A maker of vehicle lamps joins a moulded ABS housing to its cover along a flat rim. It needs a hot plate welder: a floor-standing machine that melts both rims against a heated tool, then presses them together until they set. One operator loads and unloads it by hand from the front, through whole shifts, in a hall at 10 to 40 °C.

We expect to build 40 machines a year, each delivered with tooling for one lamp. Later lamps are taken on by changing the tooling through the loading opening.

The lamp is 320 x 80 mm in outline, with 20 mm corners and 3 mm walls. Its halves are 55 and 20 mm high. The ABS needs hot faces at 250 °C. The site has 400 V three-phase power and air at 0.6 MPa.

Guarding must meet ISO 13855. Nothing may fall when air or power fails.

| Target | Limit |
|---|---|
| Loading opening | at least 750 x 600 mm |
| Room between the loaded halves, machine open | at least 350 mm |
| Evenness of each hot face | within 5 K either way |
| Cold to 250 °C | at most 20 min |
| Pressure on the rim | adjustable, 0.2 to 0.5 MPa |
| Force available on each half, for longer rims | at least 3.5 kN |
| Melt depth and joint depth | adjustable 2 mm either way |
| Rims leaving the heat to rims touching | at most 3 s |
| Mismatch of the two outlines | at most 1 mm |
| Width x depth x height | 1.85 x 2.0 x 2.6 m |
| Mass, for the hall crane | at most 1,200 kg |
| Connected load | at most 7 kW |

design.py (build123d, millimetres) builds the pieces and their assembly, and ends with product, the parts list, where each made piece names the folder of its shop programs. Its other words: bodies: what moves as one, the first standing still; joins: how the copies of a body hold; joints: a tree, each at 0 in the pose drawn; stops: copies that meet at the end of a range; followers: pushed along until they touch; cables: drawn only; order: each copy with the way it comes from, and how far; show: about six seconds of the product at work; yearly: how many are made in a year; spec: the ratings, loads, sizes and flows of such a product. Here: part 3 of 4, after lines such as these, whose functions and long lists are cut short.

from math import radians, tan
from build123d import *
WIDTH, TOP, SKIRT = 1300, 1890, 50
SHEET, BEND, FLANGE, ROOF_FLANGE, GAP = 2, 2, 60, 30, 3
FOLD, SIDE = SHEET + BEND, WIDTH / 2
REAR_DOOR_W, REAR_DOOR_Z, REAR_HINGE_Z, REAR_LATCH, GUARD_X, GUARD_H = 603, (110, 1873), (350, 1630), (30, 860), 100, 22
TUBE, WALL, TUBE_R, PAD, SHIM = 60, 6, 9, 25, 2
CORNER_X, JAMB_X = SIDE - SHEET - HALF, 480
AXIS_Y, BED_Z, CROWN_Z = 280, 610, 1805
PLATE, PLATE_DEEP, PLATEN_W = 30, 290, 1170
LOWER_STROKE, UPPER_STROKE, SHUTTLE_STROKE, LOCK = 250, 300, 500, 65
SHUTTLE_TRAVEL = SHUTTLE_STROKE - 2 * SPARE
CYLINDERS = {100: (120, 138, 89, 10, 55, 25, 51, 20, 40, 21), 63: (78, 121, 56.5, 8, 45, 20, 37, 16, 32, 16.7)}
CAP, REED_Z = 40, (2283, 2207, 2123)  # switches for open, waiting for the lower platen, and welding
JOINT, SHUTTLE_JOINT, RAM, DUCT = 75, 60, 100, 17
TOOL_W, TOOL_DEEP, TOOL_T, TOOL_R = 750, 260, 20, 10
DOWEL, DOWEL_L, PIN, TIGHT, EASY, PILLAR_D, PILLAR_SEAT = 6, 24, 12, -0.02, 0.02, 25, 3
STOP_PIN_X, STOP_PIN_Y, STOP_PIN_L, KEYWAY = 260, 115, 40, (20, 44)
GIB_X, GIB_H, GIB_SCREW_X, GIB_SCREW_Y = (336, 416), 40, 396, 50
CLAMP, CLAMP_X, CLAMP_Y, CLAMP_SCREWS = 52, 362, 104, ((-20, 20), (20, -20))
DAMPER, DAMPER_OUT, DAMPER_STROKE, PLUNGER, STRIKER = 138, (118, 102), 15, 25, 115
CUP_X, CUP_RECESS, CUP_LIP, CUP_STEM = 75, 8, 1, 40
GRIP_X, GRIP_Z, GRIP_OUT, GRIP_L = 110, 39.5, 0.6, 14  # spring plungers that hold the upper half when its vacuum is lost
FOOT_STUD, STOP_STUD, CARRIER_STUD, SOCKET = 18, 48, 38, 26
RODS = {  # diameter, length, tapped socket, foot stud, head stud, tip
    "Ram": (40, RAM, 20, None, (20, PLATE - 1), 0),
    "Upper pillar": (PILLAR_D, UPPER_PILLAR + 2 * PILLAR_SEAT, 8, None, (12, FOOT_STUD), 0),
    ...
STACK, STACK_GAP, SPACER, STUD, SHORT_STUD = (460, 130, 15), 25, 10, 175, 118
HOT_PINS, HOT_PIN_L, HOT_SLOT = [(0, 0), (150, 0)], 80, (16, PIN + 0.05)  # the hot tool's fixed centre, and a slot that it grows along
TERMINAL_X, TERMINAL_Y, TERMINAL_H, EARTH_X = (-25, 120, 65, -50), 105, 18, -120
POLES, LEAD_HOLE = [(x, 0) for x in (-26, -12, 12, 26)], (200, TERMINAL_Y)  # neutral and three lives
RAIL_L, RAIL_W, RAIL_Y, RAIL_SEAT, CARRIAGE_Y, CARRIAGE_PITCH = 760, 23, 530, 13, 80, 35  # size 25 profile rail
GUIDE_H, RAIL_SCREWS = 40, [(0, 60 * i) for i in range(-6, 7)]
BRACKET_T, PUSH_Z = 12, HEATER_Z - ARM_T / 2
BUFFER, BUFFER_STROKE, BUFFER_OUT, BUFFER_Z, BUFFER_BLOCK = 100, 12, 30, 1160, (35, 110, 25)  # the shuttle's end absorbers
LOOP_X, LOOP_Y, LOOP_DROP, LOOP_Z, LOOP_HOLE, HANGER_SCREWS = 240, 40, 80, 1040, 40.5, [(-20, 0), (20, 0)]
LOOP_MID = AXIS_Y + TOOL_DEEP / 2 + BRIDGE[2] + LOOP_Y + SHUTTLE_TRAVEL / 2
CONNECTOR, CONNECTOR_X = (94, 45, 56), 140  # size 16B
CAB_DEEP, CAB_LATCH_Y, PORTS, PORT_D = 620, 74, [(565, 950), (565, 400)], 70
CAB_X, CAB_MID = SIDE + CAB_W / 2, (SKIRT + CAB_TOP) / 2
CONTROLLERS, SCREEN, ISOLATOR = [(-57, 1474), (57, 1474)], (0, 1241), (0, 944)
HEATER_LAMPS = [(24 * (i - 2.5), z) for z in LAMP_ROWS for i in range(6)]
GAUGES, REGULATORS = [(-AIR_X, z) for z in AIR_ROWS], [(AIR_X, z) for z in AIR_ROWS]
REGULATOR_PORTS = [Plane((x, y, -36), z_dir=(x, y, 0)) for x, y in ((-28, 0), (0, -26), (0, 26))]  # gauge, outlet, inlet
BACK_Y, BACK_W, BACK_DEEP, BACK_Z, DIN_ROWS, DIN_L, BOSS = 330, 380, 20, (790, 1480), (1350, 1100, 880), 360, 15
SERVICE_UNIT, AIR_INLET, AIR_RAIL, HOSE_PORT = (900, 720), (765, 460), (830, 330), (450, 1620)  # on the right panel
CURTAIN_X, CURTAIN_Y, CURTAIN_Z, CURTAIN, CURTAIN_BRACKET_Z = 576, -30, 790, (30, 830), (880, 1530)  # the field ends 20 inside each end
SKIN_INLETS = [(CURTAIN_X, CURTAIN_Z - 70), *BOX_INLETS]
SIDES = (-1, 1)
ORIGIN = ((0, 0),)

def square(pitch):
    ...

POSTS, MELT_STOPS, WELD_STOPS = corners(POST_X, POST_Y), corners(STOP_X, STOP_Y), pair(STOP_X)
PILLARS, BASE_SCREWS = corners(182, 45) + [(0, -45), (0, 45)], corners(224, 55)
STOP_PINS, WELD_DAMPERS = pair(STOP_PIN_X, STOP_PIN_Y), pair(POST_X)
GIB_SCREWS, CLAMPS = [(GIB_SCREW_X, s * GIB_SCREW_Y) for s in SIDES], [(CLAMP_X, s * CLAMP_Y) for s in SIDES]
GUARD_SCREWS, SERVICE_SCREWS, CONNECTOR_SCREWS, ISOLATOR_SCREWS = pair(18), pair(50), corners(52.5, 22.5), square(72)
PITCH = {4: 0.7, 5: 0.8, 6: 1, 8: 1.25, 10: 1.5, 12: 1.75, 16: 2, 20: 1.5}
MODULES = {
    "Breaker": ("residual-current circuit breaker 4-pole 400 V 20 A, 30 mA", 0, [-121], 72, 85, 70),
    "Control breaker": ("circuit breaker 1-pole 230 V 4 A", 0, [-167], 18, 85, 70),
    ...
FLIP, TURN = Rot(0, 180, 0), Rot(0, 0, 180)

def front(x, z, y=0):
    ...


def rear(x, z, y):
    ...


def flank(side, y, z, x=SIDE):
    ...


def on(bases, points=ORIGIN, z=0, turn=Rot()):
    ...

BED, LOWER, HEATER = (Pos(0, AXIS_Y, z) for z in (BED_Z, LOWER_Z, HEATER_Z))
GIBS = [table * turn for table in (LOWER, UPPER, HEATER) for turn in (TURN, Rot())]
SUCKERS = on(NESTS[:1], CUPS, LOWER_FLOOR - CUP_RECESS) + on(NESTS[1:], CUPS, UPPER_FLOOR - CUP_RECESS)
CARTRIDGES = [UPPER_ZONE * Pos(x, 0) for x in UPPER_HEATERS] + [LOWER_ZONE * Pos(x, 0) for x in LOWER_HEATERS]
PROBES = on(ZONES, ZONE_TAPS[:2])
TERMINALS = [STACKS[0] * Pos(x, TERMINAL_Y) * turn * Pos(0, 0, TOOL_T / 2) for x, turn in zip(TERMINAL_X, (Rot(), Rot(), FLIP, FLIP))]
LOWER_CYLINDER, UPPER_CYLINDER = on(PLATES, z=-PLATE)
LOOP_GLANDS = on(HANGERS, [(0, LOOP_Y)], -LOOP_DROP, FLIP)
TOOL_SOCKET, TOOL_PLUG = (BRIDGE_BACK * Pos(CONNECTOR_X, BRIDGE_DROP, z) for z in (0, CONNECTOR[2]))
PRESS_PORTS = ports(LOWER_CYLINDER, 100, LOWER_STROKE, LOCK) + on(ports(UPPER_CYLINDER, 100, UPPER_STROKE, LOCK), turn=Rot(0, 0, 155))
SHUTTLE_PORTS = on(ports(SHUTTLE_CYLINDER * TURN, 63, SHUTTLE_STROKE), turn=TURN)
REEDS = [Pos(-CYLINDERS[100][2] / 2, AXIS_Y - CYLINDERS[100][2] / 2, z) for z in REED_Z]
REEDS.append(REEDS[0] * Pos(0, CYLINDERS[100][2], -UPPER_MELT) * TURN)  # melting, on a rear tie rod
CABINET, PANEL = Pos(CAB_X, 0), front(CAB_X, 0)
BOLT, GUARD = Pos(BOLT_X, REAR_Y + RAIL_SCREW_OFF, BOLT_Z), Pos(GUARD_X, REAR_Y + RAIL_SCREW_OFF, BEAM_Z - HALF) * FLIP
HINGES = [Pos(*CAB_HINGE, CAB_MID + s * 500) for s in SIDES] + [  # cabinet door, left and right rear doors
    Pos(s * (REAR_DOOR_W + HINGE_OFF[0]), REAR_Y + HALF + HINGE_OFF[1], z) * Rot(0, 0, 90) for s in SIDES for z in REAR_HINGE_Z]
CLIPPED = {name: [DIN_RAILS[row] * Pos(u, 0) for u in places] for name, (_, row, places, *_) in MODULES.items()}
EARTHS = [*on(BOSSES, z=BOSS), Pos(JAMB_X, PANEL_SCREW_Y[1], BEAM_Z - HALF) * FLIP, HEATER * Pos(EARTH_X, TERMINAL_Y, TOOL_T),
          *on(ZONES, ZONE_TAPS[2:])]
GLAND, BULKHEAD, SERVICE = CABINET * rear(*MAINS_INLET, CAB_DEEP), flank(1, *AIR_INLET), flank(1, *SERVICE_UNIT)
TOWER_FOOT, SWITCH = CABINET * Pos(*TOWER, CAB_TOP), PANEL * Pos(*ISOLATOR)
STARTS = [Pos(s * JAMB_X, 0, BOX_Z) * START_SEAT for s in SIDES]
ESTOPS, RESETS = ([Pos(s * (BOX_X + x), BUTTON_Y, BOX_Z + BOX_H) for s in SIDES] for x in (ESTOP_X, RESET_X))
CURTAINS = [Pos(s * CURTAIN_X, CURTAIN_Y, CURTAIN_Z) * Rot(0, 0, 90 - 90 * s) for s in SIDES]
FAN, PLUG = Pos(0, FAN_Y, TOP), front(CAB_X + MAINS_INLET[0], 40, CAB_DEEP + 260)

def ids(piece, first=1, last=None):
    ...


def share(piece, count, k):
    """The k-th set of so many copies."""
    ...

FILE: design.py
def made(material, finish, *names):
    return {name: {"folder": name.lower().replace(" ", "_"), "material": material, "finish": finish} for name in names}


def standard(size, *names, **look):
    return {name: {"bought": size, **look} for name in names}

def unit(name, finish, material, grams, *threads):
    return {"bought": name, "finish": finish, "material": material, "grams": grams, "threads": [t for group in threads for t in group]}


def thread(male, d, span, at=ORIGIN, plane=Plane.XY, pitch=None):
    ends = [[list(plane.from_local_coords((x, y, z))) for z in span] for x, y in at]
    return [{"male": male, "d": d, "pitch": pitch or PITCH.get(d, 1.5), "from": a, "to": b} for a, b in ends]


def cylinder(name, rating, grams, bore, stroke, lock=0):
    cap, dead, pitch, screw, _, _, shoulder, end, reach, port = CYLINDERS[bore]
    rating = f"pneumatic cylinder ISO 15552 {bore} x {stroke}, cushioned, with {rating}"
    mouths = [(0, -lock - z) for z in (CAP / 2, dead + stroke - CAP / 2)]
    return {f"{name} cylinder": unit(rating, "aluminium", "aluminium", grams, thread(False, screw, (0, -20), square(pitch)),
                                     thread(False, port, (cap / 2, cap / 2 - 14), mouths, Plane.XZ, PIPE_PITCH[port])),
            f"{name} piston rod": unit(rating, "chrome", "steel", 2000, thread(True, end, (shoulder, shoulder + reach), pitch=1.5))}


def joined(how, firsts, seconds):
    return [[a, b, how] for a in firsts for b in seconds]


def put(way, travel, *sets):
    return {"put": [name for names in sets for name in names], "from": way, "travel": travel}


def group(name, first, *steps):
    return {"group": name, "steps": [{"put": first}, *steps]}


def moves(name, kind, place, span, parent="frame", **more):
    """A joint along or about the z of a place; its body has the same name."""
    return {"name": name, "type": kind, "on": parent, "moves": name, "at": place.position, "axis": place.z_axis.direction, "range": span, **more}


PIPE_PITCH = {21: 1.814, 16.7: 1.337}  # G1/2, G3/8
PALE, DARK, ORANGE, BLACK, WHITE = "#b9d0e6 paint", "#29323b paint", "#fb9017 paint", "black plastic", "white plastic"
S235, DC01, C45, ALU, HOT_ALU = "mild steel S235", "steel DC01", "steel C45", "aluminium 6061-T6", "aluminium 5052-H32"
GUIDE, LATCH, HINGE = "profile rail guide size 25, 760 long, with two carriages", "flush quarter-turn latch with key lock", "weld-on steel hinge 13 x 80"
CONTROLLER, TOUCH = "temperature controller 48 x 48, 24 V 3 W", "touchscreen display unit 7 inch 24 V 7 W"
MAIN_SWITCH, REGULATOR = "rotary isolator switch 4-pole 400 V 32 A, shrouded terminals", "precision regulator G1/4, 0.1 to 8 bar, with locking knob"
STACK_LIGHT, LIGHT_CURTAIN = "LED tower lamp, two tiers, 24 V 3 W", "safety light curtain sensor 30 x 830, resolution 14, 24 V 4 W"
END_ABSORBER, SHOOT_BOLT = "hydraulic shock absorber M20 x 1.5, stroke 12, 40 J, with positive stop", "weld-on spring shoot bolt 8"
TOOL_CONNECTOR = "heavy-duty connector size 16B with locking levers, 32 poles and earth, 500 V 16 A"
ABSORBER, GAUGE = "hydraulic shock absorber M20 x 1.5, stroke 15, spring return", "panel pressure gauge 40 with clamp, G1/8, 0 to 10 bar"
PUSH = {"Start": ("mushroom push button switch 22 mm", "#159a86 plastic"), "Emergency": ("emergency stop switch 22 mm", "#e0303c plastic"),
        "Reset": ("flush push button switch 22 mm", BLACK)}
UP, DOWN, FRONT, BACK, LEFT, RIGHT = (0, 0, 1), (0, 0, -1), (0, -1, 0), (0, 1, 0), (-1, 0, 0), (1, 0, 0)

PIECES = {
    **made(S235, DARK, "Corner post", "Jamb post", "Side rail", "Cross rail", "Rear rail", "Sill rail", "Pad", "Post cap", "Rail strip",
           "Absorber block", "Mullion", "Cylinder bracket", "Press plate", "Curtain bracket"),
    **made(DC01, PALE, "Front skin", "Jamb", "Header", "Roof", "Left panel", "Right panel", "Left door", "Right door", "Cabinet",
           "Cabinet top", "Cabinet floor", "Cabinet door", "Backplate"),
    **made(DC01, DARK, "Left rear door", "Right rear door", "Cable hanger"),
    **made(DC01, ORANGE, "Left button box", "Right button box", "Box wall", "Box cheek", "Hood"), **made(S235, ORANGE, "Box strap"),
    **made("stainless steel 304", "stainless steel", "Sill", "Plate shim"),
    **made("acrylic", "#56a76c plastic", "Sign"),
    **made("acrylic", BLACK, "Legend plate"),
    **made(S235, "blackened steel", "Bridge"),
    **made(S235, "nickel", "Carrier"),
    **made("hardened shaft steel", "chrome", "Guide post"),
    **made(C45, "nickel", *RODS), **made(C45, "blackened steel", "Striker"),
    **made(ALU, "aluminium", "Platen", "Gib", "Tool plate", "Nest base", "Upper nest", "Lower nest", "Left arm", "Right arm", "Cheek", "Heat shield"),
    **made(HOT_ALU, "aluminium", "Upper hot plate", "Lower hot plate"),
    **made(HOT_ALU, "#ab9c7a paint", "Melt tool"),
    **made(S235, DARK, "Rail beam"), **made("stainless steel 304", "stainless steel", "Strip shim"),
    **standard("ISO4762 M16x50", "Plate screw", "Post screw"), **standard("ISO4762 M10x50", "Gib screw"),
    **standard("ISO4762 M10x45", "Cylinder screw"), **standard("ISO4762 M10x30", "Base screw"), **standard("ISO4762 M8x45", "Bridge screw"),
    **standard("ISO4762 M8x30", "Bushing screw", "Cheek screw"), **standard("ISO4762 M8x25", "Pillar screw", "Bracket screw"),
    **standard("ISO4762 M6x55", "Tool screw"), **standard("ISO4762 M6x25", "Strip screw", "Rail screw", "Carriage screw"),
    **standard("ISO4762 M5x16", "Socket screw"), **standard("ISO4762 M4x12", "Isolator screw"), **standard("ISO7380 M6x16", "Hot earth screw"),
    **standard("ISO4762 M5x55", "Clamp screw"), **standard("ISO4762 M5x30", "Terminal screw", "Guard screw"), **standard("ISO4762 M4x50", "Fan screw"),
    **standard("ISO4762 M4x8", "Tab screw"), **standard("ISO7380 M5x8", "DIN rail screw", "Strap screw", "Actuator screw"),
    **standard("ISO7380 M6x8", "Earth screw"), **standard("DIN6799 6", "Hinge clip"), **standard(f"ISO2338 {DOWEL}x{DOWEL_L}", "Dowel"),
    **standard(f"ISO2338 {PIN}x{STOP_PIN_L}", "Stop pin"), **standard(f"ISO2338 {PIN}x{HOT_PIN_L}", "Locating pin"),
    **standard("ISO10511 M4", "Fan nut", "Isolator nut"), **standard("ISO4032 M5", "DIN rail nut"), **standard("ISO4032 M6", "Tool nut", "Hanger nut"),
    **standard("ISO7380 M6x12", "Panel screw", "Cabinet screw", "Service unit screw", "Top screw", "Hood screw", "Curtain screw", "Hanger screw",
               finish="zinc steel"),
    **standard("ISO4032 M10", "Carrier nut", "Levelling nut", "Stack nut"), **standard("ISO4032 M12", "Stop nut"),
    **standard("ISO4032 M16", "Foot nut"), **standard("ISO4035 M20x1.5", "Rod nut", "Absorber nut"), **standard("ISO4035 M16x1.5", "Shuttle rod nut"),
    **standard("ISO4035 M8x0.75", "Indicator nut"), **standard("ISO4017 M12x75", "Weld stop bolt"),
    **standard(f"ROD M10x{STUD}", "Stud"), **standard(f"ROD M10x{SHORT_STUD}", "Short stud"),
    **cylinder("Lower", "spring-applied rod brake 6 kN and sensors for open, tool change, melting and welding", 8500, 100, LOWER_STROKE, LOCK),
    **cylinder("Upper", "spring-applied rod brake 6 kN", 9000, 100, UPPER_STROKE, LOCK),
    **cylinder("Shuttle", "two end sensors", 3000, 63, SHUTTLE_STROKE),
    "Foot": unit("levelling foot M16 x 70, 60 base", "zinc steel", "steel", 400, thread(True, 16, (30, SKIRT + 2 * PAD))),
    "Eye bolt": unit("lifting eye bolt M12, grade 8, 1 t, sizes of DIN 580", "zinc steel", "steel", 180, thread(True, 12, (0, -20.5))),
    "Pivot screw": unit("shoulder screw 8 x 6, M6", "steel", "steel", 10, thread(True, 6, (0, -11))),
    "Pivot washer": unit("acetal thrust washer 8.4 x 16 x 2", WHITE, "acetal (POM)", 1),
    "Sign tape": unit("double-sided acrylic foam tape 25 x 1, 830 long", "grey rubber", "foam", 16),
    "Ball bushing": unit("flanged linear ball bushing 40 x 60 x 151", "steel", "steel", 1500),
    "Profile rail": unit(GUIDE, "steel", "steel", 2450),
    "Carriage": unit(GUIDE, "steel", "steel", 510, thread(False, 6, (GUIDE_H, GUIDE_H - 8), square(CARRIAGE_PITCH))),
    "Floating joint": unit("floating joint M20 x 1.5", "blackened steel", "steel", 800, thread(True, 20, (0, 23)),
                           thread(False, 20, (-JOINT, 30 - JOINT))),
    "Shuttle joint": unit("floating joint M16 x 1.5", "blackened steel", "steel", 420, thread(True, 16, (0, 19), pitch=1.5),
                          thread(False, 16, (-SHUTTLE_JOINT, 24 - SHUTTLE_JOINT), pitch=1.5)),
    "Flow control": unit("elbow flow control G1/2", "blackened steel", "brass", 90, thread(True, 21, (0, -10), pitch=PIPE_PITCH[21])),
    "Shuttle flow control": unit("elbow flow control G3/8", "blackened steel", "brass", 60, thread(True, 16.7, (0, -10), pitch=PIPE_PITCH[16.7])),
    "Shock absorber": unit(ABSORBER, "#4a566b steel", "steel", 260, thread(True, 20, (0, -DAMPER))),
    "Absorber plunger": unit(ABSORBER, "blackened steel", "steel", 20),
    "Shuttle absorber": unit(END_ABSORBER, "blackened steel", "steel", 190, thread(True, 20, (0, -BUFFER))),
    "Shuttle plunger": unit(END_ABSORBER, "chrome", "steel", 10),
    "Air service unit": unit("air service unit G1/2: lockable shut-off valve, filter with automatic drain", "aluminium", "aluminium", 1100,
                             thread(False, 6, (0, 12), SERVICE_SCREWS)),
    "Reed switch": unit("reed switch 24 V with tie-rod clip", "aluminium", "aluminium", 25),
    "Tool clamp": unit("compact pin clamp cylinder 40 x 10, spring closed 200 N, air released", "aluminium", "aluminium", 380),
    "Vacuum cup": unit("silicone suction cup 30 on M10 stem", "white rubber", "silicone", 12, thread(True, 10, (0, -CUP_STEM))),
    "Spring plunger": unit("spring plunger M6 x 14 with rounded acetal nose, 10 N", "blackened steel", "steel", 2,
                           thread(True, 6, (GRIP_OUT + GRIP_L, GRIP_OUT))),
    "Workpiece upper half": {**unit("moulded housing, the work", BLACK, "ABS", 190), "prop": True},
    "Workpiece lower half": {**unit("moulded cover, the work", "#8a90b0 plastic", "ABS", 120), "prop": True},
    "Ceramic spacer": unit("steatite spacer 25 x 10.5 x 10", "#dfe3e6 paint", "ceramic", 11),
    "Upper cartridge": unit("cartridge heater 10 x 90 with tab, first 30 unheated, 230 V 300 W", "blackened steel", "stainless steel 304", 40),
    "Lower cartridge": unit("cartridge heater 16 x 110 with tab, 230 V 500 W", "blackened steel", "stainless steel 304", 110),
    "Thermocouple": unit("screw-in thermocouple type K, M6", "stainless steel", "stainless steel 304", 8, thread(True, 6, (0, -12))),
    "Ceramic terminal": unit("ceramic terminal block 4-pole 400 V 16 A", "#f4f4f0 paint", "ceramic", 60),
    "Tool socket": unit(TOOL_CONNECTOR, DARK, "aluminium", 400), "Tool plug": unit(TOOL_CONNECTOR, DARK, "aluminium", 350),
    "Guard switch": unit("coded safety switch 24 V 1 W", BLACK, "PBT-GF30", 50),
    "Guard actuator": unit("coded actuator for a safety switch", BLACK, "PBT-GF30", 40, thread(False, 5, (0, 9), GUARD_SCREWS)),
    "Bolt guide": unit(SHOOT_BOLT, "steel", S235, 260), "Bolt rod": unit(SHOOT_BOLT, "zinc steel", "steel", 90),
    "Conical washer": unit("conical washer DIN 6796 M10", "blackened steel", "steel", 6.5),
    "Tool washer": unit("conical washer DIN 6796 M6", "blackened steel", "steel", 1.4),
    "Earth lug": unit("toothed earth ring terminal M6", "brass", "brass", 0.7),
    "Earth stud": unit("tapped weld stud ISO 13918 IT 8 x 15, M6", "steel", S235, 4, thread(False, 6, (BOSS, BOSS - 9))),
    "Weld nut": unit("weld nut DIN 929 M5", "steel", S235, 2, thread(False, 5, (0, 4))),
    "Fume fan": unit("axial fan 120 x 38 with guard, 24 V 8 W", BLACK, "aluminium", 450),
    "Latch plate": unit(LATCH, PALE, "zinc", 90, thread(True, 22, (0, -22))),
    "Latch handle": unit(LATCH, PALE, "zinc", 50), "Latch cam": unit(LATCH, "zinc steel", "steel", 25),
    "Hinge pin": unit(HINGE, PALE, S235, 50), "Hinge socket": unit(HINGE, PALE, S235, 35),
    "Temperature controller": unit(CONTROLLER, "#1c2438 plastic", "PC V0", 120), "Controller frame": unit(CONTROLLER, WHITE, "PC V0", 10),
    "Touch panel": unit(TOUCH, "#75849f plastic", "PC-ABS V0", 700), "Touch glass": unit(TOUCH, "#47b8f4 plastic", "PC", 50),
    "Touch panel frame": unit(TOUCH, "zinc steel", "steel", 100),
    "Indicator": unit("LED indicator M8, 24 V 0.2 W", "#5a1820 plastic", "brass", 6, thread(True, 8, (0, -18), pitch=0.75)),
    "Isolator plate": unit(MAIN_SWITCH, "#f5cf4a plastic", "PC V0", 70),
    "Isolator knob": unit(MAIN_SWITCH, "#ee4450 plastic", "PC V0", 60), "Isolator block": unit(MAIN_SWITCH, BLACK, "PA6-GF30 V0", 200),
    "Gauge": unit(GAUGE, "#e8eef6 paint", "steel", 90), "Gauge clamp": unit(GAUGE, "zinc steel", "steel", 20),
    "Regulator": unit(REGULATOR, BLACK, "aluminium", 260, thread(True, 36, (-SHEET, 12)),
                      *[thread(False, 13.157, (0, -10), plane=mouth, pitch=1.337) for mouth in REGULATOR_PORTS]),
    "Regulator knob": unit(REGULATOR, BLACK, "acetal (POM)", 20),
    "Panel ring": unit("threaded panel ring M36 x 1.5", BLACK, "acetal (POM)", 12, thread(False, 36, (0, 8))),
    "Fixing ring": unit("threaded panel ring M22 x 1.5", "zinc steel", "zinc", 10, thread(False, 22, (0, 6))),
    "Tower base": unit(STACK_LIGHT, WHITE, "aluminium", 200, thread(True, 22, (0, -14))), "Tower cap": unit(STACK_LIGHT, WHITE, "PC", 15),
    "Green lamp": unit(STACK_LIGHT, "#0d7f78 plastic", "PC", 60), "Red lamp": unit(STACK_LIGHT, "#c0203c plastic", "PC", 60),
    "DIN rail": unit("top hat rail 35 x 7.5, 360 long", "zinc steel", "steel", 120),
    **{name: unit(rating, "grey plastic", "PC V0" if row < 3 else "aluminium", round(w * h * deep / 1500))
       for name, (rating, row, _, w, h, deep) in MODULES.items()},
    "Gland": unit("cable gland M25 x 1.5 with strain relief", "grey plastic", "PA6", 25, thread(True, 25, (0, -10))),
    "Mains gland nut": unit("gland lock nut M25 x 1.5", "grey plastic", "PA6", 3, thread(False, 25, (0, 6))),
    "Loop gland": unit("swivel end gland M40 x 1.5 of a round energy chain, with strain relief", BLACK, "PA6", 60, thread(True, 40, (0, -12))),
    "Loop gland nut": unit("gland lock nut M40 x 1.5", BLACK, "PA6", 5, thread(False, 40, (0, 7))),
    "Air inlet": unit("bulkhead air coupling for 12 mm hose", "nickel", "brass", 60, thread(True, 22, (0, -12))),

    "Mains plug": unit("mains plug IEC 60309, 5-pole 400 V 32 A", "#c0281e plastic", "PA6", 300),
    "Port grommet": unit("rubber grommet 70", "black rubber", "rubber", 8), "Hose grommet": unit("rubber grommet 40", "black rubber", "rubber", 4),
    "Skin gland": unit("cable gland M12 x 1.5 with strain relief", BLACK, "PA6", 4, thread(True, 12, (0, -8), pitch=1.5)),
    "Gland nut": unit("gland lock nut M12 x 1.5", BLACK, "PA6", 0.5, thread(False, 12, (0, 5), pitch=1.5)),
    **{f"{name} switch": unit(rating, "chrome" if name == "Start" else BLACK, "zinc", 50, thread(True, 22, (0, -16))) for name, (rating, _) in PUSH.items()},
    **{f"{name} button": unit(rating, finish, "PC", 10) for name, (rating, finish) in PUSH.items()},
    "Curtain bar": unit(LIGHT_CURTAIN, "#fbd24e paint", "aluminium", 790,
                        thread(False, 6, (CURTAIN[0] / 2, 2), [(0, z - CURTAIN_Z) for z in CURTAIN_BRACKET_Z], Plane.YZ)),
    "Curtain cap": unit(LIGHT_CURTAIN, BLACK, "PA6", 8), "Curtain plug": unit(LIGHT_CURTAIN, "nickel", "brass", 15),
}
for name, (_, length, socket, foot, head, _) in RODS.items():
    PIECES[name]["threads"] = (thread(False, socket, (0, SOCKET)) if socket else thread(True, foot[0], (0, -foot[1]))) + (
        thread(True, head[0], (length, length + head[1])) if head else [])
PIECES["Platen"]["threads"] = thread(False, 20, (-PLATE, 0), [*ORIGIN, *WELD_DAMPERS])
PIECES["Tool plate"]["threads"] = thread(False, 12, (0, TOOL_T), MELT_STOPS + WELD_STOPS)
PIECES["Upper nest"]["threads"] = PIECES["Lower nest"]["threads"] = thread(False, 12, (PILLAR_SEAT, PILLAR_SEAT + FOOT_STUD + 3), PILLARS)


def table(k):
    """Gibs and clamps of the lower platen, the upper platen or the shuttle."""
    return share("Gib", 2, k) + share("Dowel", 4, k) + share("Gib screw", 4, k) + share("Tool clamp", 4, k) + share("Clamp screw", 8, k)


def platen(k):
    counts = {"Platen": 1, "Ball bushing": 4, "Bushing screw": 16, "Floating joint": 1, "Rod nut": 1, "Tool plate": 1, "Nest base": 1,
              "Base screw": 4, "Pillar screw": 6, "Shock absorber": 2, "Absorber nut": 2, "Vacuum cup": 2, "Stop pin": 2}
    return table(k) + share("Dowel", 2, 6 + k) + [name for piece, count in counts.items() for name in share(piece, count, k)]


def every(counts):
    return [name for piece, count in counts.items() for name in ids(piece, 1, count)]


BODIES = {
    "frame": ids("Corner post"),
    "lower platen": platen(0) + every({"Lower piston rod": 1, "Lower pillar": 6, "Lower nest": 1, "Workpiece lower half": 1, "Melt anvil": 4,
                                       "Weld anvil": 2, "Weld striker": 2}),
    "upper platen": platen(1) + ids("Stop nut", 9, 10) + ids("Shock absorber", 5, 6) + ids("Absorber nut", 5, 6) + every({
        "Upper piston rod": 1, "Ram": 1, "Upper pillar": 6, "Upper nest": 1, "Upper stop rod": 4, "Stop cap": 4, "Stop nut": 4, "Weld stop bolt": 2,
        "Spring plunger": 4}),
    "shuttle": table(2) + ids("Stop cap", 5, 8) + ids("Stop nut", 5, 8) + ids("Earth lug", 4, 6) + ids("Dowel", 17, 18) + every({
        "Carriage": 4, "Left arm": 1, "Right arm": 1, "Carriage screw": 16, "Cheek": 2, "Cheek screw": 6, "Bridge": 1, "Bridge screw": 4,
        "Shuttle joint": 1, "Shuttle rod nut": 1, "Carrier": 1, "Stud": 4, "Short stud": 2, "Carrier nut": 12, "Levelling nut": 12,
        "Heat shield": 2, "Conical washer": 8, "Ceramic spacer": 12, "Upper hot plate": 1, "Lower hot plate": 1, "Stack nut": 8, "Melt tool": 1,
        "Tool screw": 4, "Upper cartridge": 6, "Lower cartridge": 7, "Tab screw": 13, "Thermocouple": 4, "Ceramic terminal": 4,
        "Terminal screw": 4, "Heater stop rod": 4, "Heater anvil": 4, "Striker": 4, "Shuttle piston rod": 1, "Tool washer": 10, "Tool nut": 4,
        "Locating pin": 2, "Hot earth screw": 2, "Tool socket": 1, "Socket screw": 4, "Tool plug": 1})
    + ["Earth screw-4", "Cable hanger-2", "Hanger screw-3", "Hanger screw-4", "Loop gland-2", "Loop gland nut-2"],
    **{f"damper {n}": ids("Absorber plunger", n) for n in range(1, 7)},
    **{f"buffer {n}": ids("Shuttle plunger", n) for n in range(1, 5)},
    "work": ids("Workpiece upper half"),
    "left door": ["Left door-1"],
    "right door": ["Right door-1", "Latch plate-1", "Fixing ring-7"],
    "door latch": ["Latch handle-1", "Latch cam-1"],
    "cabinet door": ["Cabinet door-1", "Latch plate-2", "Fixing ring-8", "Hinge socket-1", "Hinge socket-2", "Earth stud-2", "Earth lug-2",
                     "Earth screw-2"],
    "cabinet latch": ["Latch handle-2", "Latch cam-2"],
    "left rear door": ["Left rear door-1", "Bolt guide-1", *ids("Hinge socket", 3, 4)],
    "rear bolt": ["Bolt rod-1"],
    "right rear door": ["Right rear door-1", "Latch plate-3", "Fixing ring-9", "Guard actuator-1", *ids("Actuator screw", 1, 2), *ids("Hinge socket", 5, 6)],
    "rear latch": ["Latch handle-3", "Latch cam-3"],
    "isolator": ["Isolator knob-1"],
    **{f"regulator {n}": ids("Regulator knob", n) for n in (1, 2, 3)},
    **{f"{name.lower()} {n}": ids(f"{name} button", n) for name in PUSH for n in (1, 2)},
}

# Frame: MIG fillets, the mullion from behind only. Skins, cabinet and boxes: TIG stitches, ground flush.
# Nuts and studs on sheet: projection and stud welds. Door pivots and the cold threads of platens and shuttle take threadlocker.
JOINS = [
    *joined("weld", ids("Jamb post", 1, 2), ids("Cross rail", 1, 2) + ids("Sill rail", 1, 2)),
    *joined("weld", ids("Mullion"), ["Cross rail-1", "Sill rail-1"]),
    *joined("weld", ids("Rear rail"), ids("Cylinder bracket") + ids("Rail beam", 1, 2)),
    *joined("weld", ids("Jamb", 1, 2), ["Front skin-1", "Header-1"]),
    *joined("weld", ids("Cabinet"), ["Cabinet top-1", "Cabinet floor-1", "Backplate-1", *ids("Hinge pin", 1, 2)]),
    *joined("weld", ids("Cabinet floor"), ["Pad-13"]),
    *joined("weld", ids("Cabinet door"), ids("Hinge socket", 1, 2) + ids("Earth stud", 2)),
    *joined("weld", ids("Backplate"), ids("Weld nut", 1, 6) + ids("Earth stud")),
    *joined("weld", ids("Left rear door"), ids("Hinge socket", 3, 4) + ids("Bolt guide")),
    *joined("weld", ids("Right rear door"), ids("Hinge socket", 5, 6)),
    *[[f"Hinge clip-{n}", f"Hinge pin-{n}", "snap"] for n in range(1, 7)],
    *joined("press", ids("Locating pin", 1, 2), ids("Carrier")),
    *joined("glue", ids("Sign tape", 1, 3), ["Header-1", "Sign-1"]),
    *joined("glue", ids("Legend plate", 1, 12), ids("Cabinet")),
    *joined("snap", ids("Reed switch", 1, 4), ids("Upper cylinder")),  # each clip slides to its place and locks with a screw
    *joined("rests", ids("Workpiece lower half"), ids("Lower nest")),  # vacuum also holds it down
]
for k in range(4):
    rails = share("Side rail", 4, k // 2) + (ids("Cross rail", 3, 4) + ids("Rear rail") if k % 2 else ids("Cross rail", 1, 2))
    JOINS += joined("weld", ids("Corner post", k + 1), rails + ids("Pad", k + 1) + ids("Post cap", k + 1))
    JOINS += joined("weld", share("Pad", 2, k + 2), ids("Side rail", (2, 6, 4, 8)[k]))
for k, box in enumerate(("Left button box", "Right button box")):
    JOINS += joined("weld", ids("Rail beam", k + 1), ids("Jamb post", k + 1) + ids("Absorber block", k + 1) + ids("Absorber block", k + 3))
    JOINS += joined("weld", ids("Corner post", 2 * k + 2), share("Hinge pin", 2, k + 1))
    JOINS += joined("press", share("Dowel", 4, k) + share("Stop pin", 2, k), ids("Platen", k + 1))
    JOINS += joined("weld", ids(box), share("Box wall", 2, k) + ids("Box cheek", k + 1) + ids("Hood", k + 1) + ids("Box strap", k + 1))
for k, plate in enumerate(("Tool plate-1", "Tool plate-2", "Carrier-1")):
    JOINS += joined("clamp", share("Tool clamp", 4, k), [plate])  # each spring presses it down; the rods are drawn closed
for k, plate in enumerate(("Left arm-1", "Right arm-1", "Tool plate-1", "Tool plate-2", "Lower hot plate-1"), 4):
    JOINS += joined("press", share("Dowel", 2, k), [plate])
for name, (_, row, places, *_) in MODULES.items():
    JOINS += joined("snap", ids(name, 1, len(places)), ids("DIN rail", row + 1))


def absorber_steps(k, out):
    return [*[put(out, 150, ids("Shock absorber", n), ids("Absorber plunger", n)) for n in (2 * k + 1, 2 * k + 2)],
            put(out, 200, share("Absorber nut", 2, k))]


def platen_steps(k, out, back):
    return [put(out, 40, share("Dowel", 4, k), share("Stop pin", 2, k)), put(back, 200, share("Ball bushing", 4, k)),
            put(back, 60, share("Bushing screw", 16, k)), put(out, 120, share("Gib", 2, k)), put(out, 150, share("Gib screw", 4, k)),
            *absorber_steps(k, out)]


def fixture_steps(k, pillars, out, back):
    return [put(out, 100, share("Vacuum cup", 2, k)), put(back, 60, ids(pillars, 1, 6)), put(back, 30, ids("Nest base", k + 1)),
            put(back, 50, share("Pillar screw", 6, k)), put(back, 30, ids("Tool plate", k + 1)), put(back, 40, share("Dowel", 2, 6 + k)),
            put(out, 220, share("Base screw", 4, k))]


def stack_steps(k, plate, out):
    layers = (share("Carrier nut", 6, k), share("Levelling nut", 6, k), ids("Heat shield", k + 1),
              share("Ceramic spacer", 6, k), [plate], share("Conical washer", 4, k), share("Stack nut", 4, k))
    return [put(out, 100, layer) for layer in layers]


def hang(name, hinge):
    """A rear door goes on its pins a little open."""
    return {"put": ["@" + name], "turn": {"at": hinge.position, "axis": hinge.z_axis.direction, "angle": 30}, "path": [(0, 0, 50), (0, 100, 0)]}


def box_steps(k, name, out, inward):
    n, slope = k + 1, STARTS[k].z_axis.direction
    return [group(name, ids(name), put(out, 120, ids("Box wall", 2 * k + 1)), put(BACK, 20, ids("Box strap", n)),
                  put(out, 20, ids("Box wall", 2 * n)), put(inward, 20, ids("Box cheek", n)), put(UP, 60, ids("Hood", n)),
                  put(slope, 90, ids("Start switch", n), ids("Start button", n)),
                  put(UP, 90, ids("Emergency switch", n), ids("Emergency button", n)),
                  put(UP, 90, ids("Reset switch", n), ids("Reset button", n)),
                  {"put": ids("Fixing ring", n), "path": [slope * -42, (0, 100, 0)]},
                  {"put": ids("Fixing ring", n + 2) + ids("Fixing ring", n + 4), "path": [(0, 0, -42), (0, 100, 0)]}),
            put(FRONT, 100, ["@" + name])]


ORDER = [
    {"put": ids("Corner post")}, put(BACK, 100, ids("Side rail", 1, 4)), put(BACK, 100, ids("Corner post", 2)),
    put(RIGHT, 100, ids("Cross rail", 1, 4), ids("Rear rail")), put(RIGHT, 100, ids("Corner post", 3, 4)), put(RIGHT, 100, ids("Side rail", 5, 8)),
    put(FRONT, 100, ids("Jamb post", 1, 2)), put(FRONT, 100, ids("Sill rail", 1, 2)), put(FRONT, 100, ids("Mullion")),
    put(UP, 900, ids("Rail beam", 1, 2), ids("Cylinder bracket")), put(UP, 200, ids("Absorber block", 1, 4)),
    put(UP, 900, ids("Post cap", 1, 4)), put(DOWN, 40, ids("Pad", 1, 4)), put(UP, 100, ids("Pad", 5, 12)),
    put(BACK, 30, ids("Hinge pin", 3, 6)),
    put(DOWN, 40, ids("Foot nut", 1, 4)), put(DOWN, 100, ids("Foot", 1, 4)),
    put(UP, 20, ids("Strip shim", 1, 24)), put(UP, 100, ids("Rail strip", 1, 2)), put(UP, 100, ids("Strip screw", 1, 24)),

    put(UP, 20, ids("Plate shim", 1, 8)), put(LEFT, 1400, ids("Press plate")), put(UP, 100, ids("Plate screw", 1, 4)),
    {"put": ["Lower cylinder-1", "Lower piston rod-1"], "path": [(0, 0, -100), (0, 400, 0), (0, 0, 200), (0, 600, 0)]},
    put(UP, 100, ids("Cylinder screw", 1, 4), ids("Rod nut")), put(UP, 100, ids("Floating joint")),
    # Later tool changes go through the window: the lower platen stands 72 up on its rod brake, and the fixture slides out over the sill.
    group("lower fixture", ids("Lower nest"), *fixture_steps(0, "Lower pillar", UP, DOWN),
          put(UP, 220, ids("Melt anvil", 1, 4), ids("Workpiece lower half"))),
    group("lower table", ids("Platen"), *platen_steps(0, UP, DOWN), put(FRONT, 300, ["@lower fixture"])),
    {"put": ["@lower table"], "path": [(0, 0, 80), (-1400, 0, 0)]}, put(UP, 400, ids("Weld anvil", 1, 2), ids("Weld striker", 1, 2)),
    put(UP, 1400, ids("Guide post", 1, 4)), put(DOWN, 100, ids("Post screw", 1, 4)),
    group("upper table", ids("Platen", 2), *platen_steps(1, DOWN, UP), *absorber_steps(2, DOWN), put(UP, 100, ids("Ram")),
          put(UP, 100, ids("Floating joint", 2)), put(UP, 30, ids("Rod nut", 2))),
    put(UP, 500, ["@upper table"]), put(UP, 150, ids("Press plate", 2)), put(UP, 150, ids("Plate screw", 5, 8), ids("Post screw", 5, 8)),
    put(UP, 200, ids("Upper cylinder"), ids("Upper piston rod")), put(DOWN, 80, ids("Cylinder screw", 5, 8)),

    *[put(way, 100, ids("Shuttle absorber", n), ids("Shuttle plunger", n)) for n, way in enumerate((BACK, BACK, FRONT, FRONT), 1)],
    put(FRONT, 70, ids("Absorber nut", 7, 8)), put(BACK, 70, ids("Absorber nut", 9, 10)),
    put(UP, 100, ids("Profile rail", 1, 2)), put(UP, 100, ids("Rail screw", 1, 26)), put(BACK, 800, ids("Carriage", 1, 4)),
    put(UP, 100, ids("Left arm"), ids("Right arm")), put(UP, 100, ids("Carriage screw", 1, 16)), put(DOWN, 100, ids("Cheek", 1, 2)),
    put(UP, 100, ids("Cheek screw", 1, 6), ids("Dowel", 9, 12)), put(UP, 100, ids("Gib", 5, 6)), put(UP, 100, ids("Gib screw", 9, 12)),
    put(DOWN, 40, ids("Striker", 1, 2)), put(UP, 30, ids("Striker", 3, 4)),
    put(BACK, 100, ids("Bridge")), put(BACK, 100, ids("Bridge screw", 1, 4), ids("Shuttle joint")), put(BACK, 100, ids("Shuttle rod nut")),
    put(BACK, 700, ids("Shuttle cylinder"), ids("Shuttle piston rod")), put(FRONT, 100, ids("Bracket screw", 1, 4)),
    put(UP, 100, ids("Shuttle flow control", 1, 2)), put(BACK, 100, ids("Cable hanger", 2), ids("Tool socket")),
    put(BACK, 100, ids("Hanger screw", 3, 4), ids("Socket screw", 1, 4)), put(DOWN, 50, ids("Loop gland", 2)), put(UP, 50, ids("Loop gland nut", 2)),

    group("upper fixture", ids("Upper nest"), *fixture_steps(1, "Upper pillar", DOWN, UP),
          put(FRONT, 60, ids("Spring plunger", 1, 2)), put(BACK, 60, ids("Spring plunger", 3, 4)),
          put(DOWN, 220, ids("Upper stop rod", 1, 4), ids("Stop nut", 9, 10)), put(DOWN, 220, ids("Stop nut", 1, 4), ids("Weld stop bolt", 1, 2)),
          put(DOWN, 100, ids("Stop cap", 1, 4), ids("Workpiece upper half"))),
    put(FRONT, 500, ["@upper fixture"]),
    group("hot tool", ids("Lower hot plate"), put(DOWN, 30, ids("Dowel", 17, 18)), put(DOWN, 50, ids("Melt tool")),
          put(DOWN, 100, ids("Tool washer", 1, 4)), put(DOWN, 100, ids("Tool screw", 1, 4)), put(UP, 30, ids("Tool washer", 5, 8)),
          put(UP, 30, ids("Tool nut", 1, 4))),
    group("heater", ids("Carrier"), put(DOWN, 40, ids("Locating pin", 1, 2)), put(UP, 150, ids("Stud", 1, 4), ids("Short stud", 1, 2)),
          *stack_steps(0, "Upper hot plate-1", UP), *stack_steps(1, "@hot tool", DOWN),
          put(BACK, 150, ids("Thermocouple", 1, 4), ids("Earth lug", 5, 6)),
          put(BACK, 200, ids("Upper cartridge", 1, 6), ids("Lower cartridge", 1, 7), ids("Tool washer", 9, 10)),
          put(BACK, 100, ids("Tab screw", 1, 13), ids("Hot earth screw", 1, 2)),
          put(UP, 100, ids("Ceramic terminal", 1, 2), ids("Earth lug", 4)), put(UP, 100, ids("Terminal screw", 1, 2), ids("Earth screw", 4)),
          put(DOWN, 200, ids("Ceramic terminal", 3, 4), ids("Heater stop rod", 1, 4)), put(UP, 100, ids("Heater anvil", 1, 4)),
          put(DOWN, 200, ids("Terminal screw", 3, 4), ids("Stop nut", 5, 8)), put(DOWN, 100, ids("Stop cap", 5, 8))),
    put(FRONT, 500, ["@heater"]), put(BACK, 100, ids("Tool plug")),
    *[{"put": ids("Tool clamp", n), "path": [place.z_axis.direction * 70, (0, 4 * (place.position.Y - AXIS_Y), 0)]}
      for n, place in enumerate(on(GIBS, CLAMPS), 1)],
    *[put(way, 100, share("Clamp screw", 8, k)) for k, way in enumerate((UP, DOWN, UP))],

    put(UP, 500, ids("Roof")), put(UP, 100, ids("Eye bolt", 1, 4), ids("Top screw", 3, 4), ids("Fume fan")), put(UP, 100, ids("Fan screw", 1, 4)),
    {"put": ids("Fan nut", 1, 4), "path": [(0, 0, -150), (0, 500, 0)]},
    put(DOWN, 50, ids("Earth lug", 3), ids("Guard switch")), put(DOWN, 50, ids("Earth screw", 3), ids("Guard screw", 1, 2)),
    put(FRONT, 100, ids("Flow control", 3, 4), ids("Reed switch", 1, 3)), put(BACK, 100, ids("Reed switch", 4)),
    {"put": ids("Flow control", 1, 2), "path": [(0, -30, 0), (200, 0, 0), (0, 0, 40), (0, -300, 0)]},
    put(FRONT, 100, ids("Left door")), put(FRONT, 100, ids("Right door")), put(FRONT, 50, ids("Pivot washer", 1, 4)),
    put(UP, 50, ids("Pivot screw", 1, 2)), put(DOWN, 50, ids("Pivot screw", 3, 4)),
    put(FRONT, 100, ids("Latch plate"), ids("Latch handle")), put(BACK, 100, ids("Fixing ring", 7)), put(BACK, 100, ids("Latch cam")),
    group("front", ids("Front skin"), put(BACK, 100, ids("Jamb", 1, 2)), put(FRONT, 100, ids("Header")),
          put(BACK, 30, ids("Skin gland", 1, 6)), put(FRONT, 30, ids("Sign tape", 1, 3), ids("Gland nut", 1, 6)), put(FRONT, 30, ids("Sign")),
          *box_steps(0, "Left button box", LEFT, RIGHT), *box_steps(1, "Right button box", RIGHT, LEFT), put(BACK, 100, ids("Strap screw", 1, 4))),
    put(FRONT, 200, ["@front"]), put(FRONT, 250, ids("Sill")), put(UP, 50, ids("Top screw", 1, 2)),
    put(FRONT, 150, ids("Hood screw", 1, 2), ids("Curtain bracket", 1, 4)), put(FRONT, 150, ids("Curtain screw", 1, 4)),
    *[put(FRONT, 150, ids("Curtain bar", n), ids("Curtain cap", n), ids("Curtain cap", n + 2)) for n in (1, 2)],
    put(LEFT, 100, ids("Curtain screw", 5, 6)), put(RIGHT, 100, ids("Curtain screw", 7, 8)), put(DOWN, 30, ids("Curtain plug", 1, 2)),
    group("air panel", ids("Right panel"), put(LEFT, 100, ids("DIN rail", 4), ids("Cable hanger")),
          put(RIGHT, 100, ids("Air service unit"), ids("Air inlet"), ids("Hose grommet"), ids("DIN rail screw", 7, 8), ids("Hanger screw", 1, 2)),
          put(LEFT, 100, ids("Service unit screw", 1, 2), ids("Fixing ring", 11), ids("DIN rail nut", 1, 2), ids("Hanger nut", 1, 2)),
          put(DOWN, 50, ids("Loop gland")), put(UP, 50, ids("Loop gland nut")),
          put(LEFT, 100, every({name: len(places) for name, (_, row, places, *_) in MODULES.items() if row == 3}))),
    put(RIGHT, 700, ["@air panel"]), put(RIGHT, 50, ids("Panel screw", 19, 28)),

    group("enclosure", ids("Cabinet"),
          group("mounting plate", ids("Backplate"), put(LEFT, 40, ids("Weld nut", 1, 6)), put(RIGHT, 30, ids("Earth stud"))),
          put(UP, 1000, ["@mounting plate"]), put(UP, 60, ids("Cabinet top")), put(DOWN, 60, ids("Cabinet floor")),
          put(UP, 60, ids("Pad", 13)), put(RIGHT, 30, ids("Hinge pin", 1, 2)), put(DOWN, 100, ids("Foot", 5)), put(UP, 60, ids("Foot nut", 5))),
    put(RIGHT, 100, ["@enclosure"]), {"put": ids("Cabinet screw", 1, 8), "path": [(60, 0, 0), (0, 20, 0), (300, 0, 0)]},
    put(RIGHT, 350, ids("Port grommet", 1, 2), ids("DIN rail", 1, 3), ids("Earth lug")), put(RIGHT, 350, ids("DIN rail screw", 1, 6), ids("Earth screw")),
    put(FRONT, 150, ids("Indicator", 1, 12), ids("Legend plate", 1, 12)), put(BACK, 60, ids("Indicator nut", 1, 12)),
    put(FRONT, 150, ids("Temperature controller", 1, 2)), put(FRONT, 150, ids("Touch panel"), ids("Touch glass")),
    put(FRONT, 150, ids("Isolator plate"), ids("Isolator knob")), put(FRONT, 150, ids("Gauge", 1, 3), ids("Isolator screw", 1, 4)),
    put(BACK, 100, ids("Controller frame", 1, 2), ids("Touch panel frame"), ids("Isolator nut", 1, 4), ids("Gauge clamp", 1, 3), ids("Gland")),
    put(BACK, 60, ids("Isolator block")), *[put(BACK, 100, ids("Regulator", n), ids("Regulator knob", n)) for n in (1, 2, 3)],
    put(FRONT, 100, ids("Panel ring", 1, 3), ids("Mains gland nut")),
    put(UP, 60, ids("Tower base"), ids("Green lamp"), ids("Red lamp"), ids("Tower cap")),
    {"put": ids("Fixing ring", 10), "path": [(0, 0, -20), (0, 100, 0), (0, 0, -60), (300, 0, 0)]},
    put(RIGHT, 350, every({name: len(places) for name, (_, row, places, *_) in MODULES.items() if row < 3})),
    group("side door", ids("Cabinet door"), put(BACK, 30, ids("Hinge socket", 1, 2)), put(LEFT, 60, ids("Earth stud", 2)),
          put(RIGHT, 100, ids("Latch plate", 2), ids("Latch handle", 2)),
          put(LEFT, 60, ids("Fixing ring", 8), ids("Earth lug", 2)), put(LEFT, 60, ids("Latch cam", 2), ids("Earth screw", 2))),
    {"put": ["@side door"], "path": [(0, 0, 50), (0, 8, 0), (100, 0, 0)]}, put(RIGHT, 20, ids("Hinge clip", 1, 2)), put(BACK, 300, ids("Mains plug")),
    group("left leaf", ids("Left rear door"), put(LEFT, 30, ids("Hinge socket", 3, 4)), put(FRONT, 60, ids("Bolt guide"))),
    group("right leaf", ids("Right rear door"), put(RIGHT, 30, ids("Hinge socket", 5, 6)), put(BACK, 100, ids("Latch plate", 3), ids("Latch handle", 3)),
          put(FRONT, 60, ids("Fixing ring", 9), ids("Guard actuator")), put(BACK, 30, ids("Actuator screw", 1, 2))),
    hang("left leaf", HINGES[2]), {"put": ids("Bolt rod"), "path": [(0, 0, -200), (300, 0, 0), (0, 200, 0)]},
    hang("right leaf", HINGES[4] * FLIP), put(BACK, 20, ids("Hinge clip", 3, 6)), {"put": ids("Latch cam", 3), "path": [(0, -100, 0), (-800, 0, 0)]},
    put(LEFT, 700, ids("Left panel")), put(LEFT, 50, ids("Panel screw", 1, 18)),
]


# Cables and hoses. A terminal is a place whose z points along the leaving cable.

def cable(kind, *route, body="frame", riding=0):
    """From terminal to terminal through guide points; the last so many ride on a body."""
    points = [p.position if isinstance(p, Location) else Vector(p) for p in route]
    ways = [p.z_axis.direction if isinstance(p, Location) else (points[i + 1] - points[i - 1]).normalized() for i, p in enumerate(route)]
    ways[-1] = -ways[-1]
    bodies = ["frame"] * (len(route) - riding) + [body] * riding
    return {"d": kind[0], "finish": kind[1], "through": list(zip(bodies, points, ways))}


def pin(name, edge, u=0, k=0):
    """A terminal on the top (1) or bottom (-1) of a rail unit, and the way from it into the free room of the cabinet."""
    place, h = CLIPPED[name][k], MODULES[name][4] / 2
    return [place * Pos(u, edge * h, 25) * Rot(-90 * edge, 0, 0), (place * Pos(u, edge * (h + 30), 130)).position]


def behind(place, depth, u=0):
    return place * Pos(u, 0, -depth) * FLIP


def patch(kind, a, b):
    return cable(kind, *a, *b[::-1])


def port(k, low=0):
    """The k-th lane through the upper or the lower grommet between cabinet and chamber."""
    y, z = PORTS[low]
    return [flank(-1, y + 12 * (k % 4 - 1.5), z + 12 * (k // 4 - 1.5), -x) for x in (SIDE + 50, SIDE - 20)]


def lane(place, k, z):
    """One of seven lanes along the z of a place: the middle one, and six round it."""
    return place * Rot(0, 0, 60 * k) * Pos(11 * (k > 0), 0, z)


def over_roof(k):
    """Up the side of the chamber, out through the right panel, and over the roof."""
    x, y = SIDE + 65 + 10 * (k % 3 - 1), HOSE_PORT[0] + 8 * (k // 3 - 1)
    return [(x - 165, y + 130, 1150), (x - 165, y + 30, 1520), *[lane(flank(1, *HOSE_PORT), k, z) for z in (-15, 15)], (x, y, 1720), (x, y, TOP + 70),
            (x - 65, y, TOP + 185 + 8 * (k % 3)), (395, y, TOP + 110), (170, y - 60, TOP + 20)]


def elbow(place):
    return place * Pos(34, 0, 14) * Rot(0, 90, 0)


def in_chain(k):
    """The k-th lane down from the fixed gland, and up into the one on the bridge."""
    return [lane(LOOP_GLANDS[0], k, z) for z in (42, 130)] + [lane(LOOP_GLANDS[1], k, z) * FLIP for z in (260, 42)]


def to_shuttle(kind, k, source, *end):
    """Through the energy chain, to the tool socket unless another end is given."""
    end = end or [TOOL_SOCKET * flank(1, 0, CONNECTOR[2] / 2, CONNECTOR[0] / 2)]
    return cable(kind, *source, (SIDE - 45, LOOP_MID - 50, LOOP_Z - 20), lane(LOOP_GLANDS[0], k, -14), *in_chain(k),
                 lane(LOOP_GLANDS[1], k, -14) * FLIP, *end, body="shuttle", riding=len(end) + 3)

def from_plug(kind, low, end):
    """The heater's own leads lie over the bridge, so that they leave with it; those of the lower zone pass down through the carrier."""
    way = [HEATER * Pos(*LEAD_HOLE, z) * FLIP for z in (TOOL_T, 0)] + [(150, 390, 1165)] if low else [(130, 420, 1275)]
    return cable(kind, TOOL_PLUG * front(0, CONNECTOR[2] / 2, -45), (170, 465, 1270), *way, end, body="shuttle", riding=len(way) + 3)


LIVE, NEUTRAL, EARTH, PHASES, CORD = (3, "brown plastic"), (3, "blue plastic"), (3, "green plastic"), (8, "black rubber"), (16, "black rubber")
SIGNAL, LEAD, HOT_LEAD, HOSE, THIN_HOSE = (5, "black rubber"), (1.5, "red plastic"), (2.5, "black glass fibre"), (10, "black rubber"), (6, "black rubber")
FEEDER, HOT_EARTH, MAIN_AIR = (8, "black silicone"), (3, "green glass fibre"), (12, "blue plastic")
HEATER_CABLE, PROBE_CABLE = (14, "black rubber"), (4, "green plastic")  # chain-rated: 12 lives and 4 neutrals; a type K pair
ENERGY_CHAIN = (43, BLACK)  # closed round chain, least bend radius 58; it hangs free, and its fixed end stands at mid travel
EARTH_PINS, LUGS = [pin("Terminal strip", 1, 35 - 5 * i) for i in range(4)], on(EARTHS, [(0, 5.6)], 1)
RISER = [(530, 660, 520), (550, 610, 800)]
CABLES = [
    # The cord lands on the isolator, so nothing else stays live when that is off.
    cable(CORD, PLUG, behind(GLAND, -35), behind(GLAND, 25), (CAB_X + 60, 450, 400), (CAB_X + 60, 200, 850), behind(SWITCH, 75, -15)),
    patch(EARTH, [behind(SWITCH, 75)], pin("Terminal strip", -1, 30)), patch(PHASES, [behind(SWITCH, 75, 15)], pin("Breaker", -1)),
    cable(EARTH, *EARTH_PINS[0], LUGS[0]), cable(EARTH, *EARTH_PINS[2], *port(15), LUGS[2]),
    cable(EARTH, *EARTH_PINS[1], (CAB_X + 90, 510, 520), (CAB_X + 110, 540, 430), Pos(CAB_X + 135, 568, 500), LUGS[1],
          body="cabinet door", riding=1),  # a slack loop, then up along the hinge
    patch(PHASES, pin("Breaker", 1), pin("Contactor", 1)), patch(SIGNAL, pin("Limiter", 1, 25), pin("Contactor", 1, 15)),
    patch(LIVE, pin("Breaker", 1, -18), pin("Control breaker", 1)), patch(LIVE, pin("Control breaker", -1), pin("Power supply", 1, -10)),
    *[patch(NEUTRAL, pin("Terminal strip", edge, u), pin(name, 1, v))
      for edge, u, name, v in ((1, -20, "Breaker", 27), (1, -30, "Power supply", 10), (-1, -30, "Heater monitor", 70))],
    *[patch(SIGNAL, pin("Power supply", -1), pin(name, -1)) for name in ("PLC", "Safety relay", "Limiter", "Heater monitor")],
    patch(SIGNAL, pin("Safety relay", 1, 12), pin("Limiter", -1, 31)), patch(SIGNAL, pin("Safety relay", 1), pin("PLC", 1, 40)),
    patch(SIGNAL, pin("PLC", 1, -40), [behind(PANEL * Pos(*SCREEN), 40)]), patch(SIGNAL, pin("PLC", 1, -25), [behind(TOWER_FOOT, 14), (CAB_X - 60, 130, 1505)]),
    cable(SIGNAL, *pin("PLC", 1), *port(4), *over_roof(6), FAN * flank(1, 0, 19, 60)),
    *[patch(SIGNAL, pin("PLC", -1, 30) + port(6 + n, 1), pin(name, 1, 9, k))
      for n, (name, k) in enumerate((("Valve island", 0), ("Ejector", 0), ("Ejector", 1)))],
    # The safety relay works the safety valve, and feeds the island's solenoids for axes and brakes.
    *[patch(SIGNAL, pin("Safety relay", -1, 12) + port(9 + n, 1), pin(name, 1, -20)) for n, name in enumerate(("Safety valve", "Valve island"))],
    cable(SIGNAL, *pin("Safety relay", -1, 6), *port(9), (545, 660, 1020), (540, 980, 1030), (300, 1075, 1050), GUARD * flank(-1, 0, GUARD_H / 2, 25)),
    # Ejectors and clamp valves are fed ahead of the safety valve: work stays held and tools can be changed while the axes have no air.
    cable(MAIN_AIR, SERVICE * flank(-1, 0, 36, 63), (SIDE + 60, 780, 600), BULKHEAD * Pos(0, 0, 32)),
    patch(MAIN_AIR, [behind(BULKHEAD, 12)], pin("Safety valve", 1, 10)),
    *[patch(THIN_HOSE, [behind(BULKHEAD, 12), (480, 760, 400)], end) for end in (pin("Ejector", -1), pin("Ejector", -1, 0, 1), pin("Valve island", -1, 55))],
    patch(HOSE, pin("Safety valve", -1, -25), pin("Valve island", -1)),  # line pressure opens the press; the regulators set the closing force
    patch(HOSE, pin("Valve island", -1, 40), pin("Balance valve", -1)),  # 0.9 bar under the upper piston carries the platen
    cable(ENERGY_CHAIN, *in_chain(0)[:3], lane(LOOP_GLANDS[1], 0, 42), body="shuttle", riding=2),
    to_shuttle(HEATER_CABLE, 0, pin("Heater monitor", -1, 60) + port(5)), to_shuttle(EARTH, 5, EARTH_PINS[3] + port(7)),
    *[from_plug(HOT_EARTH, lug is LUGS[5], lug) for lug in LUGS[3:]],
]

for k, place in enumerate(on([PANEL], CONTROLLERS)):  # heat zones
    CABLES += [patch(LIVE, pin("Contactor", -1, 12 * k), pin("Solid state relay", -1, 0, k)),
               patch(LIVE, pin("Solid state relay", 1, 0, k), pin("Limiter", 1, -20 * k)),
               patch(LIVE, pin("Limiter", -1, 12 + 12 * k), pin("Heater monitor", 1, 40 + 15 * k)),
               patch(SIGNAL, [behind(place, 75, 12)], pin("Solid state relay", 1, -14, k)), patch(SIGNAL, [behind(place, 75)], pin("PLC", 1, -12)),
               to_shuttle(PROBE_CABLE, 1 + k, [behind(place, 75, -12), (CAB_X + 50, 400, 1100), *port(10)]),
               to_shuttle(PROBE_CABLE, 3 + k, [*pin("Limiter", -1, 4 + 4 * k), (CAB_X + 30, 520, 1100), *port(11)]),
               *[from_plug(HOT_LEAD, k, probe * Pos(0, 0, 18)) for probe in PROBES[2 * k:2 * k + 2]]]
# Each cartridge has a fuse, a core and a lamp of its own; only the last two of the melt tool's seven share theirs.
for k, heaters in enumerate((CARTRIDGES[:3], CARTRIDGES[3:6], CARTRIDGES[9:], CARTRIDGES[6:9])):
    CABLES.append(from_plug(FEEDER, k > 1, TERMINALS[k] * Pos(19, 0, TERMINAL_H)))
    CABLES += [cable(HOT_LEAD, heater * Pos(u, 0, 6), TERMINALS[k] * Pos(*pole, 12), body="shuttle", riding=2)
               for heater, live in zip(heaters, POLES[1:] + POLES[3:]) for u, pole in ((-2, POLES[0]), (2, live))]
for k, place in enumerate(on([PANEL], HEATER_LAMPS)):
    CABLES += [patch(LEAD, [behind(place, 18, 2 * s), (CAB_X + 20, 130, 1300)], pin("Heater monitor", 1, -70 + 8 * k + s)) for s in SIDES]
for k, (regulator, gauge) in enumerate(zip(on([PANEL], REGULATORS), on([PANEL], GAUGES))):
    tapping, outlet, inlet = (regulator * mouth.offset(-2).location for mouth in REGULATOR_PORTS)
    CABLES += [patch(HOSE, [inlet, inlet.position + (0, 45, 35), (CAB_X, 500, 400), *port(k, 1)], pin("Safety valve", -1, 12 * k)),
               patch(HOSE, [outlet, outlet.position + (0, 45, -35), (CAB_X, 500, 380), *port(3 + k, 1)], pin("Valve island", -1, -20 - 15 * k)),
               cable(THIN_HOSE, tapping, behind(gauge, 40))]
for k in (0, 1):  # both chambers of each cylinder
    lower, upper, shuttle = elbow(PRESS_PORTS[k]), elbow(PRESS_PORTS[2 + k]), elbow(SHUTTLE_PORTS[k])
    CABLES += [cable(HOSE, *pin("Valve island", 1, -55 + 12 * k), (300, 650, 400), (130, 260, lower.position.Z), lower),
               cable(HOSE, *(pin("Valve island", 1, -31) if k else pin("Balance valve", 1)), *RISER, *over_roof(k),
                     *([(68, 330, 1980), (66, 300, 2220), (66, 225, 2285)] if k else [(90, 225, 1902)]), upper),
               cable(HOSE, *pin("Valve island", 1, 20 + 12 * k), (545, 960, 700), (550, 1005, 1180), (400, 1062, 1240), (150, 1062, 1250),
                     *[(36, 1085, 1250), (34, 1140, 1250), (70, 1560, 1250)] * k, shuttle)]
for k, place in enumerate(REEDS):
    way = [(-70, 360, 1915), (-72, 250, 1935), Pos(-56, 228, 2020)] if k < 3 else [(20, 375, 1925), (-30, 350, 2020)]
    CABLES.append(cable((5, "grey plastic"), *pin("PLC", 1, 10 + 6 * k), *port(k), *over_roof(2 + k), *way,
                        place * Pos(-14, -10, -30), behind(place * Pos(-8, -10), 12)))
CABLES += [cable(SIGNAL, *pin("PLC", -1, 42), *port(11, 1), (100, 480, 350), LOWER_CYLINDER * rear(0, -300, 53.5)),
           cable(SIGNAL, *pin("PLC", -1, 50), *port(8), (545, 660, 1030), (540, 960, 1060), (540, 1010, 1180), (450, 1055, PUSH_Z), flank(1, 1058, PUSH_Z, 39))]
for place, way in ((LOWER_CYLINDER, [(250, 600, 480)]), (UPPER_CYLINDER, [*RISER, (550, 630, 1650), (300, 520, 1850)])):  # air that frees the rod brakes
    CABLES.append(cable(THIN_HOSE, *pin("Valve island", 1), *way, place * rear(0, -LOCK / 2, CYLINDERS[100][0] / 2)))
for k, body in enumerate(("lower platen", "upper platen", "shuttle")):  # release air, from clamp to clamp
    left_rear, left_front, right_front, right_rear = on(GIBS[2 * k:2 * k + 2], CLAMPS, GIB_H + 30)
    side, back, source = flank(1, 0, -10, CLAMP / 2), rear(0, 0, CLAMP / 2), pin("Valve island", 1, 42 + 8 * k)
    across = [(right_rear * Pos(-80, 70)).position, (left_rear * Pos(-80, -70)).position]
    CABLES += [cable(THIN_HOSE, *route, body=body, riding=len(route)) for route in (
        (right_rear * side, right_front * side), (left_rear * side, left_front * side), (right_rear * back, *across, left_rear * TURN * back))]
    CABLES.append(to_shuttle(THIN_HOSE, 6, source + RISER, (290, 485, 1240), right_rear * back) if k == 2 else
                  cable(THIN_HOSE, *source, *RISER, (530, 560, (900, 1400)[k]), (right_rear, left_rear * TURN)[k] * back, body=body, riding=1))
for k, cup in enumerate(SUCKERS):  # one ejector for each nest
    way = ([(480, 520, 600), (380, 470, 790), (250, 425, 805), (cup.position.X, 360, 815)],
           [*RISER, (530, 620, 1400), (260, 470, 1500), (cup.position.X, 370, 1490)])[k // 2]
    CABLES.append(cable(THIN_HOSE, *pin("Ejector", 1, 8 * (k % 2) - 8, k // 2), *way, behind(cup, CUP_STEM),
                        body=("lower platen", "upper platen")[k // 2], riding=3))
for k, s in enumerate(SIDES):  # curtain and buttons, along the back of the apron
    trunk = [*pin("Safety relay", -1, -12), *port(12 + k), (CORNER_X - 10, 520, 920), (CORNER_X - 10, 140, 820), flank(-1, 100, 800, -560),
             *[flank(-1, 100, 800, 480)] * (s < 0)]
    curtain, start, stop = ([front(s * x, z, 70), front(s * x, z, -7)] for x, z in SKIN_INLETS)
    CABLES += [cable(SIGNAL, *trunk, *curtain, (s * CURTAIN_X + 18, -28, CURTAIN_Z - 75), behind(CURTAINS[k], 32)),
               *[cable(SIGNAL, *trunk, *way, behind(button[k], 42)) for way, button in ((start, STARTS), (stop, ESTOPS))],
               cable(SIGNAL, behind(ESTOPS[k], 42, 6), behind(RESETS[k], 42))]

PARKED, OPEN = {"shuttle": SHUTTLE_TRAVEL}, {"upper platen": 0, "lower platen": 0}

product = {
    "name": "Hot plate welder",
    "yearly": 40,
    "pieces": PIECES,
    "bodies": BODIES,
    "joins": JOINS,
